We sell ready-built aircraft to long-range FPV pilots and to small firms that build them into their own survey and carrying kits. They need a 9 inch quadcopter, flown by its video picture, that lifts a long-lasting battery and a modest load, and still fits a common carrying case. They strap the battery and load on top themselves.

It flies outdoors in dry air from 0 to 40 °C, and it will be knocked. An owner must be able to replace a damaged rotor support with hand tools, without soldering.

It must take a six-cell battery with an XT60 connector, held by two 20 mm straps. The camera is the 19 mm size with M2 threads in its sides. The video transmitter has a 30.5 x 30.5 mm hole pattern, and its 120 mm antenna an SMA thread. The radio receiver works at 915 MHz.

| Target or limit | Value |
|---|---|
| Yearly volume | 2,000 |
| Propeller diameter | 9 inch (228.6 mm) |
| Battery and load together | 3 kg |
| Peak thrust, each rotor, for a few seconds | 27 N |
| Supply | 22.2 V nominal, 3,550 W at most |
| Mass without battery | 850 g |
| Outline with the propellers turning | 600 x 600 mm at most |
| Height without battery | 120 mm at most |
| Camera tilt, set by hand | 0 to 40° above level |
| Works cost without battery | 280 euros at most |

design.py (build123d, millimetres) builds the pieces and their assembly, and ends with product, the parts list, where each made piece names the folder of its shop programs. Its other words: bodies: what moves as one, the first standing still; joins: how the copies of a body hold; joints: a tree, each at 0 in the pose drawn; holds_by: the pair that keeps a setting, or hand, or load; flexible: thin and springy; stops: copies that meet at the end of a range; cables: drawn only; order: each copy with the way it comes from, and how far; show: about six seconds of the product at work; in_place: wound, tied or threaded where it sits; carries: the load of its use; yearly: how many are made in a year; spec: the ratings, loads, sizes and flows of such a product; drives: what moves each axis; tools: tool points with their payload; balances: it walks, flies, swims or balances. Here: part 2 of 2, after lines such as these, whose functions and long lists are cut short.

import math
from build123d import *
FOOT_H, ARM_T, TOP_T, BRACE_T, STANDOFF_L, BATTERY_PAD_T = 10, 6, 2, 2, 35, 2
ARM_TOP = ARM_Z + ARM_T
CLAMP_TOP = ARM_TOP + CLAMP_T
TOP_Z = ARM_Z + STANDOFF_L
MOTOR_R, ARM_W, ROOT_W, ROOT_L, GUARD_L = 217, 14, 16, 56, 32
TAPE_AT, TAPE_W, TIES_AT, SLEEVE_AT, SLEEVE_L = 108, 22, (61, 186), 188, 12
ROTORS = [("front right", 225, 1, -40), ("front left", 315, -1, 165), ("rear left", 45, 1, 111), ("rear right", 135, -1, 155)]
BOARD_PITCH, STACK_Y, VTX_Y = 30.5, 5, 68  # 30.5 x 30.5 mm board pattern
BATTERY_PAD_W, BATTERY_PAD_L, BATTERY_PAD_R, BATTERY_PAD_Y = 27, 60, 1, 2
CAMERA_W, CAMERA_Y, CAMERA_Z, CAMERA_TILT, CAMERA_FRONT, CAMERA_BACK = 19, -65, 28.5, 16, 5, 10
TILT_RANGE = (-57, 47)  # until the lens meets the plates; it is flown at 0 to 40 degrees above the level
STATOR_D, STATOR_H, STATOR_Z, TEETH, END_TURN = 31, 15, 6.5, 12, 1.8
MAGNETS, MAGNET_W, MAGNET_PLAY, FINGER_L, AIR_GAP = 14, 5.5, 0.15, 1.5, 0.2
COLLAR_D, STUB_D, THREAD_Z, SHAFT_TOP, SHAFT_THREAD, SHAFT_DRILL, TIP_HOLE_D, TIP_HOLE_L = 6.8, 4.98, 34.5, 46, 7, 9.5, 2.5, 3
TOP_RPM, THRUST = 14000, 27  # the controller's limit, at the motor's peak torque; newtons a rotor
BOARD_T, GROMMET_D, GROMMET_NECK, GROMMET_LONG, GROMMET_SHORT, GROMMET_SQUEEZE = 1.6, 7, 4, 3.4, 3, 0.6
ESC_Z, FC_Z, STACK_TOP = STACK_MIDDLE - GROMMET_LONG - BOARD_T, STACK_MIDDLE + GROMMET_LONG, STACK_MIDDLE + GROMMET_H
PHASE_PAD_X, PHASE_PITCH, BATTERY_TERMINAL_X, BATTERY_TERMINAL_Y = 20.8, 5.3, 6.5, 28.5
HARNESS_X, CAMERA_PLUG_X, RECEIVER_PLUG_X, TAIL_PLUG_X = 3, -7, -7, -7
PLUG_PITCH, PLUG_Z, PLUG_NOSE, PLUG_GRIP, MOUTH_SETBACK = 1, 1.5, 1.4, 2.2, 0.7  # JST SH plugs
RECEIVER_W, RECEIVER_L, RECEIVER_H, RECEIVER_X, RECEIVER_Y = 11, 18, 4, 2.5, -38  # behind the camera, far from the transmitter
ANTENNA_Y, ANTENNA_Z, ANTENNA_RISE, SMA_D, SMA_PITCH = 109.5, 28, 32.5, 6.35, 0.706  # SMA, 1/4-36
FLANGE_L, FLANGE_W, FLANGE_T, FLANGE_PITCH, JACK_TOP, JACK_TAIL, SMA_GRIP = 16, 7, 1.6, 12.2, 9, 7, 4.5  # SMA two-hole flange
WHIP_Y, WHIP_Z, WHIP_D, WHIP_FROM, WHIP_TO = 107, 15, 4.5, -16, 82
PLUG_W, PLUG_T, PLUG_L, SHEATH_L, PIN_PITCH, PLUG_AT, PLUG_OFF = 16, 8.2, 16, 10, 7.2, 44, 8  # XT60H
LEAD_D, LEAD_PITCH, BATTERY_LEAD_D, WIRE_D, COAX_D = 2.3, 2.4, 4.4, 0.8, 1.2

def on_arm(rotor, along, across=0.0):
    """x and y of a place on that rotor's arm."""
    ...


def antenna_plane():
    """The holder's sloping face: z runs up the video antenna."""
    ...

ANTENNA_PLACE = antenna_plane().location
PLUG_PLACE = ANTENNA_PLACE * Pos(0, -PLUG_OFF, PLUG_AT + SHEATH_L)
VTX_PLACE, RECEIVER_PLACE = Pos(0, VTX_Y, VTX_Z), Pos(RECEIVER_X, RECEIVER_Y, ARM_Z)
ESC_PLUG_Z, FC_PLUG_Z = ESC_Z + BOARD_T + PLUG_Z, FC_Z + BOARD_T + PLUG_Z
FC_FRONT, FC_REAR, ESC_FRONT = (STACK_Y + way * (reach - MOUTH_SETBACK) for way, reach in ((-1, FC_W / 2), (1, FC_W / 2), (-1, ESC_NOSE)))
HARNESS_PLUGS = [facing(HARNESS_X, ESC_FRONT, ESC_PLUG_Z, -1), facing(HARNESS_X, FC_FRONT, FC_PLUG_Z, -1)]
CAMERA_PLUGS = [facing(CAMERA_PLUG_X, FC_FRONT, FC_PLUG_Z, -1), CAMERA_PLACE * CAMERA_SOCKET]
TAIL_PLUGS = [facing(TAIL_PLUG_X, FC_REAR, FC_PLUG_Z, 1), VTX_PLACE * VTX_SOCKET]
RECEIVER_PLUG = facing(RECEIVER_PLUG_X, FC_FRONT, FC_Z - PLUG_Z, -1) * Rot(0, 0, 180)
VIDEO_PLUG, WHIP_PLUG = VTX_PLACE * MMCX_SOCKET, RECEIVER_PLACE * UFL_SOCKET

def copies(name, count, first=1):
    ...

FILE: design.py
def rotor_body(k):
    propeller = f"Propeller {'CCW' if ROTORS[k][2] > 0 else 'CW'}-{k // 2 + 1}"
    singles = [f"{name}-{k + 1}" for name in ("Shaft", "Bell top", "Flux ring", "Shaft washer", "Shaft screw", "Propeller washer", "Propeller nut")]
    return [propeller, *singles, *copies("Magnet", MAGNETS, k * MAGNETS + 1), *copies("Bearing inner ring", 2, 2 * k + 1)]


def motor_joins(k):
    n = k + 1
    return [
        [f"Stator core-{n}", f"Motor base-{n}", "glue"],
        [f"Shaft-{n}", f"Bell top-{n}", "press"],
        *[[f"Flux ring-{n}", f"Bell top-{n}", how] for how in ("press", "glue")],
        [f"Shaft screw-{n}", f"Shaft-{n}", "glue"],
        *[[screw, f"Motor base-{n}", "glue"] for screw in copies("Motor screw", 4, 4 * k + 1)],
        *[[magnet, f"Flux ring-{n}", "glue"] for magnet in copies("Magnet", MAGNETS, k * MAGNETS + 1)],
        *[[ring, f"Motor base-{n}", "press"] for ring in copies("Bearing outer ring", 2, 2 * k + 1)],
    ]


UP, DOWN = [0, 0, 1], [0, 0, -1]


def put(names, way=UP, travel=50):
    return {"put": [names] if isinstance(names, str) else names, "from": way, "travel": travel}


def motor_steps(k):
    n = k + 1
    bearing = lambda i: [f"Bearing outer ring-{2 * k + i}", f"Bearing inner ring-{2 * k + i}"]
    # The fourteen magnets go in together on a slotted loading mandrel
    # Once its glue has cured, each bell is spun and balanced to G2.5 in two planes, with epoxy putty on the ring's lip and inside the spigot; the putty isn't drawn
    bell = [{"put": [f"Bell top-{n}"]}, put(f"Shaft-{n}", DOWN), put(f"Flux ring-{n}", DOWN), put(copies("Magnet", MAGNETS, k * MAGNETS + 1), DOWN)]
    motor = [{"put": [f"Motor base-{n}"]}, put(bearing(1), DOWN), put(bearing(2)), put([f"Stator core-{n}", f"Winding-{n}"]), put(f"@bell {n}"),
             put(f"Shaft washer-{n}", DOWN), put(f"Shaft screw-{n}", DOWN)]
    return [{"group": f"bell {n}", "steps": bell}, {"group": f"motor {n}", "steps": motor}, put(f"@motor {n}"), put(copies("Motor screw", 4, 4 * k + 1), DOWN),
            {"put": [f"Lead sleeve-{n}"], "in_place": "threaded"}]


def cable(d, finish, points, last_body="frame"):
    """A cable through points, heading at each along the circle through it and its neighbours."""
    points = [Vector(*p) for p in points]
    ways = [(points[min(i + 1, len(points) - 1)] - points[i]).normalized() if i == 0 else (p - points[i - 1]).normalized() if i == len(points) - 1
            else ((points[i + 1] - p) / (points[i + 1] - p).length ** 2 + (p - points[i - 1]) / (p - points[i - 1]).length ** 2).normalized() for i, p in enumerate(points)]
    bodies = ["frame"] * (len(points) - 1) + [last_body]
    return {"d": d, "finish": finish, "through": [[b, [round(v, 2) for v in p], [round(v, 3) for v in w]] for b, p, w in zip(bodies, points, ways)]}


def spot(place, x=0.0, y=0.0, z=0.0):
    return tuple((place * Pos(x, y, z)).position)


def motor_lead(rotor, phase):
    """From the winding along the arm, then in one rising curve onto its land on top of the board's edge; phase 0 is the one nearest the middle of that edge."""
    across, low = (1 - phase) * LEAD_PITCH, ARM_TOP + LEAD_D / 2 + 0.05
    run = [(MOTOR_R - 11.5, across, ARM_TOP + 3.8), (SLEEVE_AT + SLEEVE_L, across, low + 1), (SLEEVE_AT, across, low + 0.5), (TIES_AT[1] - 14, across, low), (TAPE_AT + 20, across, low),
           (TAPE_AT - 20, across, low), (TIES_AT[0] + 12, across, low + 0.1), (TIES_AT[0], across, low + 1.2)]
    sx, sy = (math.copysign(1, v) for v in on_arm(rotor, 1))
    pad_y, z = STACK_Y + sy * (phase + 0.5) * PHASE_PITCH, ESC_Z + BOARD_T + LEAD_D / 2
    x, y = on_arm(rotor, TIES_AT[0] - 7, across + 0.8)
    curve = [(x, y, CLAMP_TOP + 2.2), (sx * (35 - 2.2 * phase), pad_y + (y - pad_y) * 0.4, z - 1.4), (sx * (PHASE_PAD_X + 4), pad_y + (y - pad_y) * 0.08, z + 0.1), (sx * PHASE_PAD_X, pad_y, z)]
    return cable(LEAD_D, "#1b1f26 rubber", [(*on_arm(rotor, s, t), h) for s, t, h in run] + curve)


def battery_lead(side, finish):
    pad = (side * BATTERY_TERMINAL_X, STACK_Y + BATTERY_TERMINAL_Y, ESC_Z + BOARD_T + BATTERY_LEAD_D / 2)
    plug = [spot(PLUG_PLACE, side * PIN_PITCH / 2, 0, z) for z in (-SHEATH_L - 3, -4)]
    return cable(BATTERY_LEAD_D, finish, [pad, (side * 5, 43, 27.5), (side * 2.6, 60, 32.5), (side * 2.4, 86, 41), (side * 2.6, 103, 45), (side * 3.3, 124, 49.5), *plug])


def ribbon(colours, points, last_body="frame"):
    """Thin wires side by side across x, at the pitch of their plugs."""
    return [cable(WIRE_D, f"{colour} plastic", [(x + (k - (len(colours) - 1) / 2) * PLUG_PITCH, y, z) for x, y, z in points], last_body) for k, colour in enumerate(colours)]


def behind(plug):
    """Where wires leave a signal plug, and a point further along their way."""
    return [spot(plug, z=z) for z in (PLUG_GRIP / 2, PLUG_GRIP + 1.5)]


HARNESS = [*behind(HARNESS_PLUGS[0]), (HARNESS_X, ESC_FRONT - 7.9, (ESC_PLUG_Z + FC_PLUG_Z) / 2), (HARNESS_X, ESC_FRONT - 3.7, FC_PLUG_Z), behind(HARNESS_PLUGS[1])[0]]
CAMERA_WIRES = [*behind(CAMERA_PLUGS[0]), (CAMERA_PLUG_X, -28, 28), (CAMERA_PLUG_X, -35, 16), (CAMERA_PLUG_X + 1, -41, 16), (-2, -45, 22), behind(CAMERA_PLUGS[1])[0]]
VTX_WIRES = [*behind(TAIL_PLUGS[0]), (-10.2, 36, 31), (-10.4, 41, 21), *behind(TAIL_PLUGS[1])[::-1]]
RECEIVER_WIRES = [*[(x - PLUG_PITCH / 2, y, z) for x, y, z in behind(RECEIVER_PLUG)], (-5, -22.5, 25), (-0.5, -23, 16), spot(RECEIVER_PLACE, 0, RECEIVER_L / 2 + 2, 2),
                  spot(RECEIVER_PLACE, 0, RECEIVER_L / 2, 2)]
# An 80 mm pigtail, which lies in a loop over the transmitter, and a 200 mm lead, which runs under the top plate
VIDEO_COAX = [spot(VIDEO_PLUG, 0, 1.8, 2), spot(VIDEO_PLUG, 0, 4.5, 2), (2, 82, 26.5), (4, 74, 27), (-2, 68, 27), (-8, 74, 27), (-5, 85, 26), (-1, 95, 22.8),
              spot(ANTENNA_PLACE, z=-JACK_TAIL - 2), spot(ANTENNA_PLACE, z=-JACK_TAIL)]
RECEIVER_COAX = [spot(WHIP_PLUG, 0, 1.4, 0.7), spot(WHIP_PLUG, 0, 4, 0.8), (7, -33, 21), (8.6, -29, 34), (9, -20, 41), (9, -8, 42.5), (9, 25, 42.5), (9, 68, 41), (7, 84, 31), (3.6, 91, 19), (1.2, 99, WHIP_Z),
                 (0, WHIP_Y - WHIP_D / 2, WHIP_Z)]

CARBON, ANODISED, BLACK, STEEL = "#2a313b plastic", "#2c343f anodised", "#20252d plastic", "blackened steel"
STATOR, BEARING = "wound stator 3115, 12 slots, 900 rpm/V, 22.2 V 40 A", "BEARING 685"
CAMERA, PLUG = "FPV camera 19 mm, 1200 lines, 5 V 0.6 W", "XT60H plug 60 A"
ANTENNA_WAY = list(antenna_plane().z_dir)
SMA = {"d": SMA_D, "pitch": SMA_PITCH}


def thrust_plate(folder):
    return {"folder": folder, "material": "aluminium 7075-T6", "finish": "#2a313b anodised"}


def laminate(folder):
    return {"folder": folder, "material": "phenolic laminate", "finish": CARBON}


def thread(male, d, pitch, z0, z1, x=0.0, y=0.0):
    return {"male": male, "d": d, "pitch": pitch, "from": [x, y, z0], "to": [x, y, z1]}


product = {
    "name": "9 inch FPV quadcopter",
    "yearly": 2000,
    "pieces": {
        "Arm": thrust_plate("arm"),
        "Brace": laminate("brace"),
        "Bottom plate": thrust_plate("bottom_plate"),
        "Clamp plate": thrust_plate("clamp_plate"),
        "Top plate": laminate("top_plate"),
        "Camera plate": laminate("camera_plate"),
        "Standoff": {"folder": "standoff", "material": "aluminium 6061-T6", "finish": ANODISED},
        "Battery pad": {"folder": "battery_pad", "material": "rubber", "finish": "#39424e rubber"},
        "Landing pad": {"folder": "landing_pad", "material": "foam", "finish": "#20252d rubber"},
        "Antenna holder": {"folder": "antenna_holder", "material": "TPU", "finish": "#2c343f plastic"},
        "Motor base": {"folder": "motor_base", "material": "aluminium 6061-T6", "finish": ANODISED},
        "Bell top": {"folder": "bell_top", "material": "aluminium 7075-T6", "finish": ANODISED},
        "Flux ring": {"folder": "flux_ring", "material": "mild steel S235", "finish": "#323b48 paint"},
        "Shaft": {"folder": "shaft", "material": "stainless steel 420", "finish": "stainless steel", "threads": [thread(True, 5, 0.8, THREAD_Z, SHAFT_TOP)]},
        "Propeller washer": {"folder": "propeller_washer", "material": "aluminium 6061-T6", "finish": ANODISED},
        "Propeller CCW": {"folder": "propeller_ccw", "material": "PA6-GF30", "finish": "#3a4555 plastic"},
        "Propeller CW": {"folder": "propeller_cw", "material": "PA6-GF30", "finish": "#3a4555 plastic"},
        "Speed controller": {"folder": "speed_controller", "material": "FR4", "finish": BLACK},
        "Flight controller": {"folder": "flight_controller", "material": "FR4", "finish": BLACK},
        "Stator core": {"bought": STATOR, "material": "electrical steel M270-35A", "finish": "#24402f paint", "grams": 36},
        "Winding": {"bought": STATOR, "material": "copper", "finish": "#7d4028 paint", "grams": 19},
        "Magnet": {"bought": "arc magnet N52H 15 x 5.5 x 1.2", "material": "neodymium", "finish": "nickel", "grams": 0.74},
        "Bearing outer ring": {"bought": BEARING},
        "Bearing inner ring": {"bought": BEARING},
        "Shaft washer": {"bought": "ISO7089 M3", "material": "brass", "finish": "brass"},
        "Shaft screw": {"bought": "ISO7380 M3x6"},
        "Propeller nut": {"bought": "flanged nylon-insert nut DIN 6926 M5", "material": "steel", "finish": STEEL, "grams": 2, "threads": [thread(False, 5, 0.8, 0, 5)]},
        "Press nut": {"bought": "CLINCH M3", "finish": STEEL},  # the hardened kind with a knurled shank
        "Arm screw": {"bought": "ISO7380 M3x12", "finish": STEEL},
        "Brace screw": {"bought": "ISO7380 M3x14", "finish": STEEL},
        "Brace nut": {"bought": "ISO10511 M3", "finish": STEEL},
        "Bottom screw": {"bought": "ISO7380 M3x8", "finish": STEEL},
        "Top screw": {"bought": "ISO7380 M3x8", "finish": STEEL},
        "Motor screw": {"bought": "ISO7380 M3x10", "finish": STEEL},
        "Stack screw": {"bought": "ISO7380 M3x32", "finish": STEEL},  # M3x35 threaded up to the head, cut to 32 mm to clear the straps
        "Stack nut": {"bought": "ISO10511 M3", "finish": STEEL},  # its insert keeps the grommets' squeeze
        "Grommet": {"bought": "silicone damping grommet M3 x 8 for 4 mm holes", "material": "silicone", "finish": "#c9c83c rubber", "grams": 0.25},
        "Capacitor": {"bought": "low-ESR electrolytic capacitor 1000 uF 35 V, 10 x 20, sleeved legs", "material": "aluminium", "finish": BLACK, "grams": 2.8},
        **{name: {"bought": f"JST SH plug, {ways} ways", "material": "PA6", "finish": "#d8d8d0 plastic", "grams": 0.05}
           for name, ways in (("Harness plug", 8), ("Camera plug", 3), ("Tail plug", 4), ("Receiver plug", 5))},  # no two leads have the same plug
        "Video plug": {"bought": "MMCX plug, right-angled", "material": "brass", "finish": "gold", "grams": 0.4},
        "Whip plug": {"bought": "U.FL plug", "material": "brass", "finish": "gold", "grams": 0.05},
        "Camera body": {"bought": CAMERA, "material": "aluminium", "finish": "#dfe6ee paint", "grams": 4,
                        "threads": [{"male": False, "d": 2, "pitch": 0.4, "from": [side * CAMERA_W / 2, 0, 0], "to": [side * (CAMERA_W / 2 - 4), 0, 0]} for side in (-1, 1)]},
        "Camera lens": {"bought": CAMERA, "material": "glass", "finish": BLACK, "grams": 4},  # glass elements in a plastic barrel
        "Camera washer": {"bought": "ISO7089 M2"},
        "Camera screw": {"bought": "ISO4762 M2x6"},
        "Video transmitter": {"bought": "video transmitter 5.8 GHz 2.5 W with heat sink, 9 V", "material": "aluminium", "finish": BLACK, "grams": 20},
        "Transmitter screw": {"bought": "ISO7380 M3x12"},
        "Transmitter spacer": {"bought": "nylon spacer 3.2 x 5 x 3", "material": "PA6", "finish": BLACK, "grams": 0.1},
        "Transmitter nut": {"bought": "ISO10511 M3"},
        "Receiver": {"bought": "radio receiver 915 MHz, sleeved, 5 V 0.5 W", "material": "FR4", "finish": BLACK, "grams": 1.5},
        "Whip antenna": {"bought": "whip antenna 915 MHz with 200 mm lead", "material": "PVC", "finish": BLACK, "grams": 2},
        "Antenna jack": {"bought": "SMA two-hole flange jack with 80 mm pigtail", "material": "brass", "finish": "brass", "grams": 2.9,
                         "threads": [{"male": True, **SMA, "from": [0, 0, FLANGE_T + 1], "to": [0, 0, JACK_TOP]}]},
        "Jack screw": {"bought": "ISO4762 M2x8", "finish": STEEL},
        "Jack nut": {"bought": "ISO4032 M2"},
        "Video antenna": {"bought": "circularly polarised antenna 5.8 GHz, SMA, 120 mm", "material": "ABS", "finish": "#2c343f plastic", "grams": 10,
                          "threads": [{"male": False, **SMA, "from": [0, 0, JACK_TOP - SMA_GRIP], "to": [0, 0, JACK_TOP]}]},
        "Battery plug": {"bought": PLUG, "material": "PA6", "finish": "#f5bd45 plastic", "grams": 1.6},
        "Plug sheath": {"bought": PLUG, "material": "PA6", "finish": "#4d5766 plastic", "grams": 0.8},
        "Plug pin": {"bought": PLUG, "material": "brass", "finish": "gold", "grams": 1.1},
        "Tape wrap": {"bought": "adhesive cloth tape 22 mm", "material": "fabric", "finish": "#313a46 rubber", "grams": 0.3, "flexible": True},
        "Root tie": {"bought": "cable tie 2.5 x 100", "material": "PA6", "finish": BLACK, "grams": 0.2, "flexible": True},
        "Motor tie": {"bought": "cable tie 2.5 x 100", "material": "PA6", "finish": BLACK, "grams": 0.2, "flexible": True},
        "Lead sleeve": {"bought": "heat-shrink sleeve 6 mm", "material": "HDPE", "finish": BLACK, "grams": 0.1, "flexible": True},
    },
    "bodies": {
        "frame": [],
        **{f"{r[0]} rotor": rotor_body(k) for k, r in enumerate(ROTORS)},
        "camera": ["Camera body-1", "Camera lens-1", "Camera plug-2", *copies("Camera screw", 2), *copies("Camera washer", 2)],
    },
    "joins": [
        *[join for k in range(len(ROTORS)) for join in motor_joins(k)],
        *[[nut, "Clamp plate-1", "press"] for nut in copies("Press nut", 12)],
        *[[screw, nut, "glue"] for screw, nut in zip(copies("Arm screw", 8) + copies("Stack screw", 4) + copies("Jack screw", 2), copies("Press nut", 12) + copies("Jack nut", 2))],
        *[[f"{end} screw-{n}", f"Standoff-{n}", "glue"] for n in range(1, 9) for end in ("Bottom", "Top")],
        *[[screw, "Camera body-1", "glue"] for screw in copies("Camera screw", 2)],
        *[[f"{name}-{n}", f"Arm-{n}", how] for n in range(1, 5) for name, how in (("Landing pad", "glue"), ("Tape wrap", "glue"), ("Root tie", "tie"), ("Motor tie", "tie"))],
        ["Battery pad-1", "Top plate-1", "glue"],
        ["Receiver-1", "Bottom plate-1", "glue"],  # foam tape, not drawn
        ["Capacitor-1", "Speed controller-1", "glue"],  # a bead of silicone, not drawn
        ["Capacitor-1", "Speed controller-1", "solder"],
        ["Whip antenna-1", "Antenna holder-1", "press"],  # the soft holder stretches 0.2 over its base
    ],
    "joints": [
        *[{"name": f"{r[0]} rotor", "type": "hinge", "on": "frame", "moves": f"{r[0]} rotor", "at": [*on_arm(r, MOTOR_R), ARM_TOP + STATOR_Z], "axis": [0, 0, r[2]]} for r in ROTORS],
        {"name": "camera tilt", "type": "hinge", "on": "frame", "moves": "camera", "at": [0, CAMERA_Y, CAMERA_Z], "axis": [-1, 0, 0], "range": list(TILT_RANGE),
         "holds_by": ["Camera body-1", "Camera plate-1"]},
    ],
    "stops": [{"joint": "camera tilt", "at": at, "between": ["Camera lens-1", plate]} for at, plate in zip(TILT_RANGE, ("Bottom plate-1", "Top plate-1"))],
    "drives": [{"joint": f"{r[0]} rotor", "by": [f"Stator core-{k + 1}", f"Flux ring-{k + 1}"], "rated": 0.25, "peak": 0.42, "speed": TOP_RPM * 6, "brake": False} for k, r in enumerate(ROTORS)],
    # Battery and straps are the pilot's; the straps go through the top plate's slots
    "tools": [{"on": "Battery pad-1", "at": [0, BATTERY_PAD_Y, TOP_Z + TOP_T + BATTERY_PAD_T], "payload_kg": 3}],
    "carries": [{"on": ["Battery pad-1"], "newtons": 30}],
    "balances": True,
    # Rails and their loads
    #   22.2 V (25.2 full): six-cell pack, XT60, two 12 AWG leads, the speed controller's rear terminals, with a 26 V suppressor on each board
    #     The pack gives the motors' current times their duty: 30 A hovering with the full payload, 58 A at rated torque, 140 A at most for a few seconds, after which the flight controller cuts it to 60 A
    #   Each motor, 40 A peak: its own 65 A bridge of 40 V, 1 milliohm transistors on the speed controller, three 18 AWG leads; back-EMF sensing, no encoder, no brake
    #     Full duty would draw 65 A, so the flight controller holds each rotor to TOP_RPM by the speed that it reports (80% duty at most),
    #     and each motor's processor reads the shunts, cuts its duty above 140 A in all, and stops on a stall
    #   22.2 V, 1 A, with four motor commands, current signal and telemetry: eight-wire harness to the flight controller
    #   5 V, 0.5 A of a 3 A, 36 V converter, from the flight controller: camera (three wires), receiver (four wires), and 3.3 V for processor, gyroscope, barometer and memory
    #   9 V, 1 A of a 3 A, 36 V converter, from the flight controller: video transmitter (four wires)
    #   Stop: the radio's arming switch or a lost link stops the motor commands; the XT60 is the hard disconnect. There is no fuse; the flight controller watches volts and current
    # The signal plugs hold by friction in their sockets, and the coaxial plugs by their detents
    "cables": [
        *[motor_lead(rotor, phase) for rotor in ROTORS for phase in range(3)],
        battery_lead(-1, "#e03a45 rubber"),
        battery_lead(1, "#1b1f26 rubber"),
        *ribbon(["red", "black", "white", "white", "white", "white", "yellow", "green"], HARNESS),
        *ribbon(["red", "black", "yellow"], CAMERA_WIRES, "camera"),
        *ribbon(["red", "black", "yellow", "green"], VTX_WIRES),
        *ribbon(["red", "black", "white", "green"], RECEIVER_WIRES),
        cable(COAX_D, BLACK, VIDEO_COAX),
        cable(COAX_D, BLACK, RECEIVER_COAX),
    ],
    "order": [
        {"put": ["Bottom plate-1"]},
        *[put(arm) for arm in copies("Arm", 4)],
        {"group": "clamp", "steps": [{"put": ["Clamp plate-1"]}, put(copies("Press nut", 12))]},
        put("@clamp"),
        put(copies("Arm screw", 8), DOWN),
        put(copies("Stack screw", 4), DOWN),
        put(copies("Brace", 2), DOWN),
        put(copies("Brace screw", 8)),
        put(copies("Brace nut", 8), DOWN),
        *[step for k in range(len(ROTORS)) for step in motor_steps(k)],
        {"group": "power board", "steps": [{"put": ["Speed controller-1"]}, put(copies("Grommet", 4), DOWN), put("Capacitor-1", DOWN)]},
        # The motor leads are soldered onto its side lands from above; these stay open beside the flight controller
        put("@power board"),
        {"group": "control board", "steps": [{"put": ["Flight controller-1"]}, put(copies("Grommet", 4, 5))]},
        put("@control board"),
        put(copies("Stack nut", 4)),
        put("Receiver-1"),
        put(copies("Transmitter screw", 4), DOWN),
        put(copies("Transmitter spacer", 4)),
        put("Video transmitter-1"),
        put(copies("Transmitter nut", 4)),
        put([*copies("Harness plug", 2), "Camera plug-1", "Receiver plug-1", "Tail plug-2"], [0, -1, 0], 5),
        put("Tail plug-1", [0, 1, 0], 5),
        {"group": "nose", "steps": [{"put": ["Camera body-1", "Camera lens-1"]}, put("Camera plug-2", list(Plane(CAMERA_PLUGS[1]).z_dir)),
                                    *[put(f"{name}-{n}", [side, 0, 0]) for n, side in ((1, -1), (2, 1)) for name in ("Camera plate", "Camera washer", "Camera screw")]]},
        put("@nose"),
        put(copies("Standoff", 8)),
        put(copies("Bottom screw", 8), DOWN),
        {"group": "tail", "steps": [{"put": ["Antenna holder-1"]}, put("Antenna jack-1", ANTENNA_WAY), put(copies("Jack screw", 2), ANTENNA_WAY),
                                    {"put": copies("Jack nut", 2), "path": [[-4.2 * v for v in ANTENNA_WAY], [0, 0, -30]]}, put("Whip antenna-1", [1, 0, 0])]},
        put("@tail"),
        put("Video plug-1", [0, 1, 0], 4),
        put("Whip plug-1"),
        put("Video antenna-1", ANTENNA_WAY),
        # The plug comes in on its leads with the power board, and is bent aside until the antenna is on
        put(["Battery plug-1", "Plug sheath-1", *copies("Plug pin", 2)]),
        put("Top plate-1"),
        put(copies("Top screw", 8)),
        put("Battery pad-1"),
        {"put": copies("Tape wrap", 4), "in_place": "wound"},
        {"put": copies("Root tie", 4) + copies("Motor tie", 4), "in_place": "tied"},
        put(copies("Landing pad", 4), DOWN),
        # Each propeller is balanced on its reamed bore before it goes on
        put(copies("Propeller CCW", 2) + copies("Propeller CW", 2)),
        put(copies("Propeller washer", 4)),
        put(copies("Propeller nut", 4)),
    ],
    "show": [
        {"move": {"camera tilt": -CAMERA_TILT}, "seconds": 0.7},
        {"move": {"camera tilt": 35 - CAMERA_TILT}, "seconds": 1},
        {"move": {f"{r[0]} rotor": 360 for r in ROTORS}, "seconds": 1.5},
        {"move": {f"{r[0]} rotor": 2520 for r in ROTORS}, "seconds": 3, "steady": True},
    ],
    "spec": {"grams": 850, "volts": 22.2, "watts": 3550, "loads": [{"on": motor, "newtons": THRUST, "way": UP} for motor in copies("Motor base", 4)]},
}
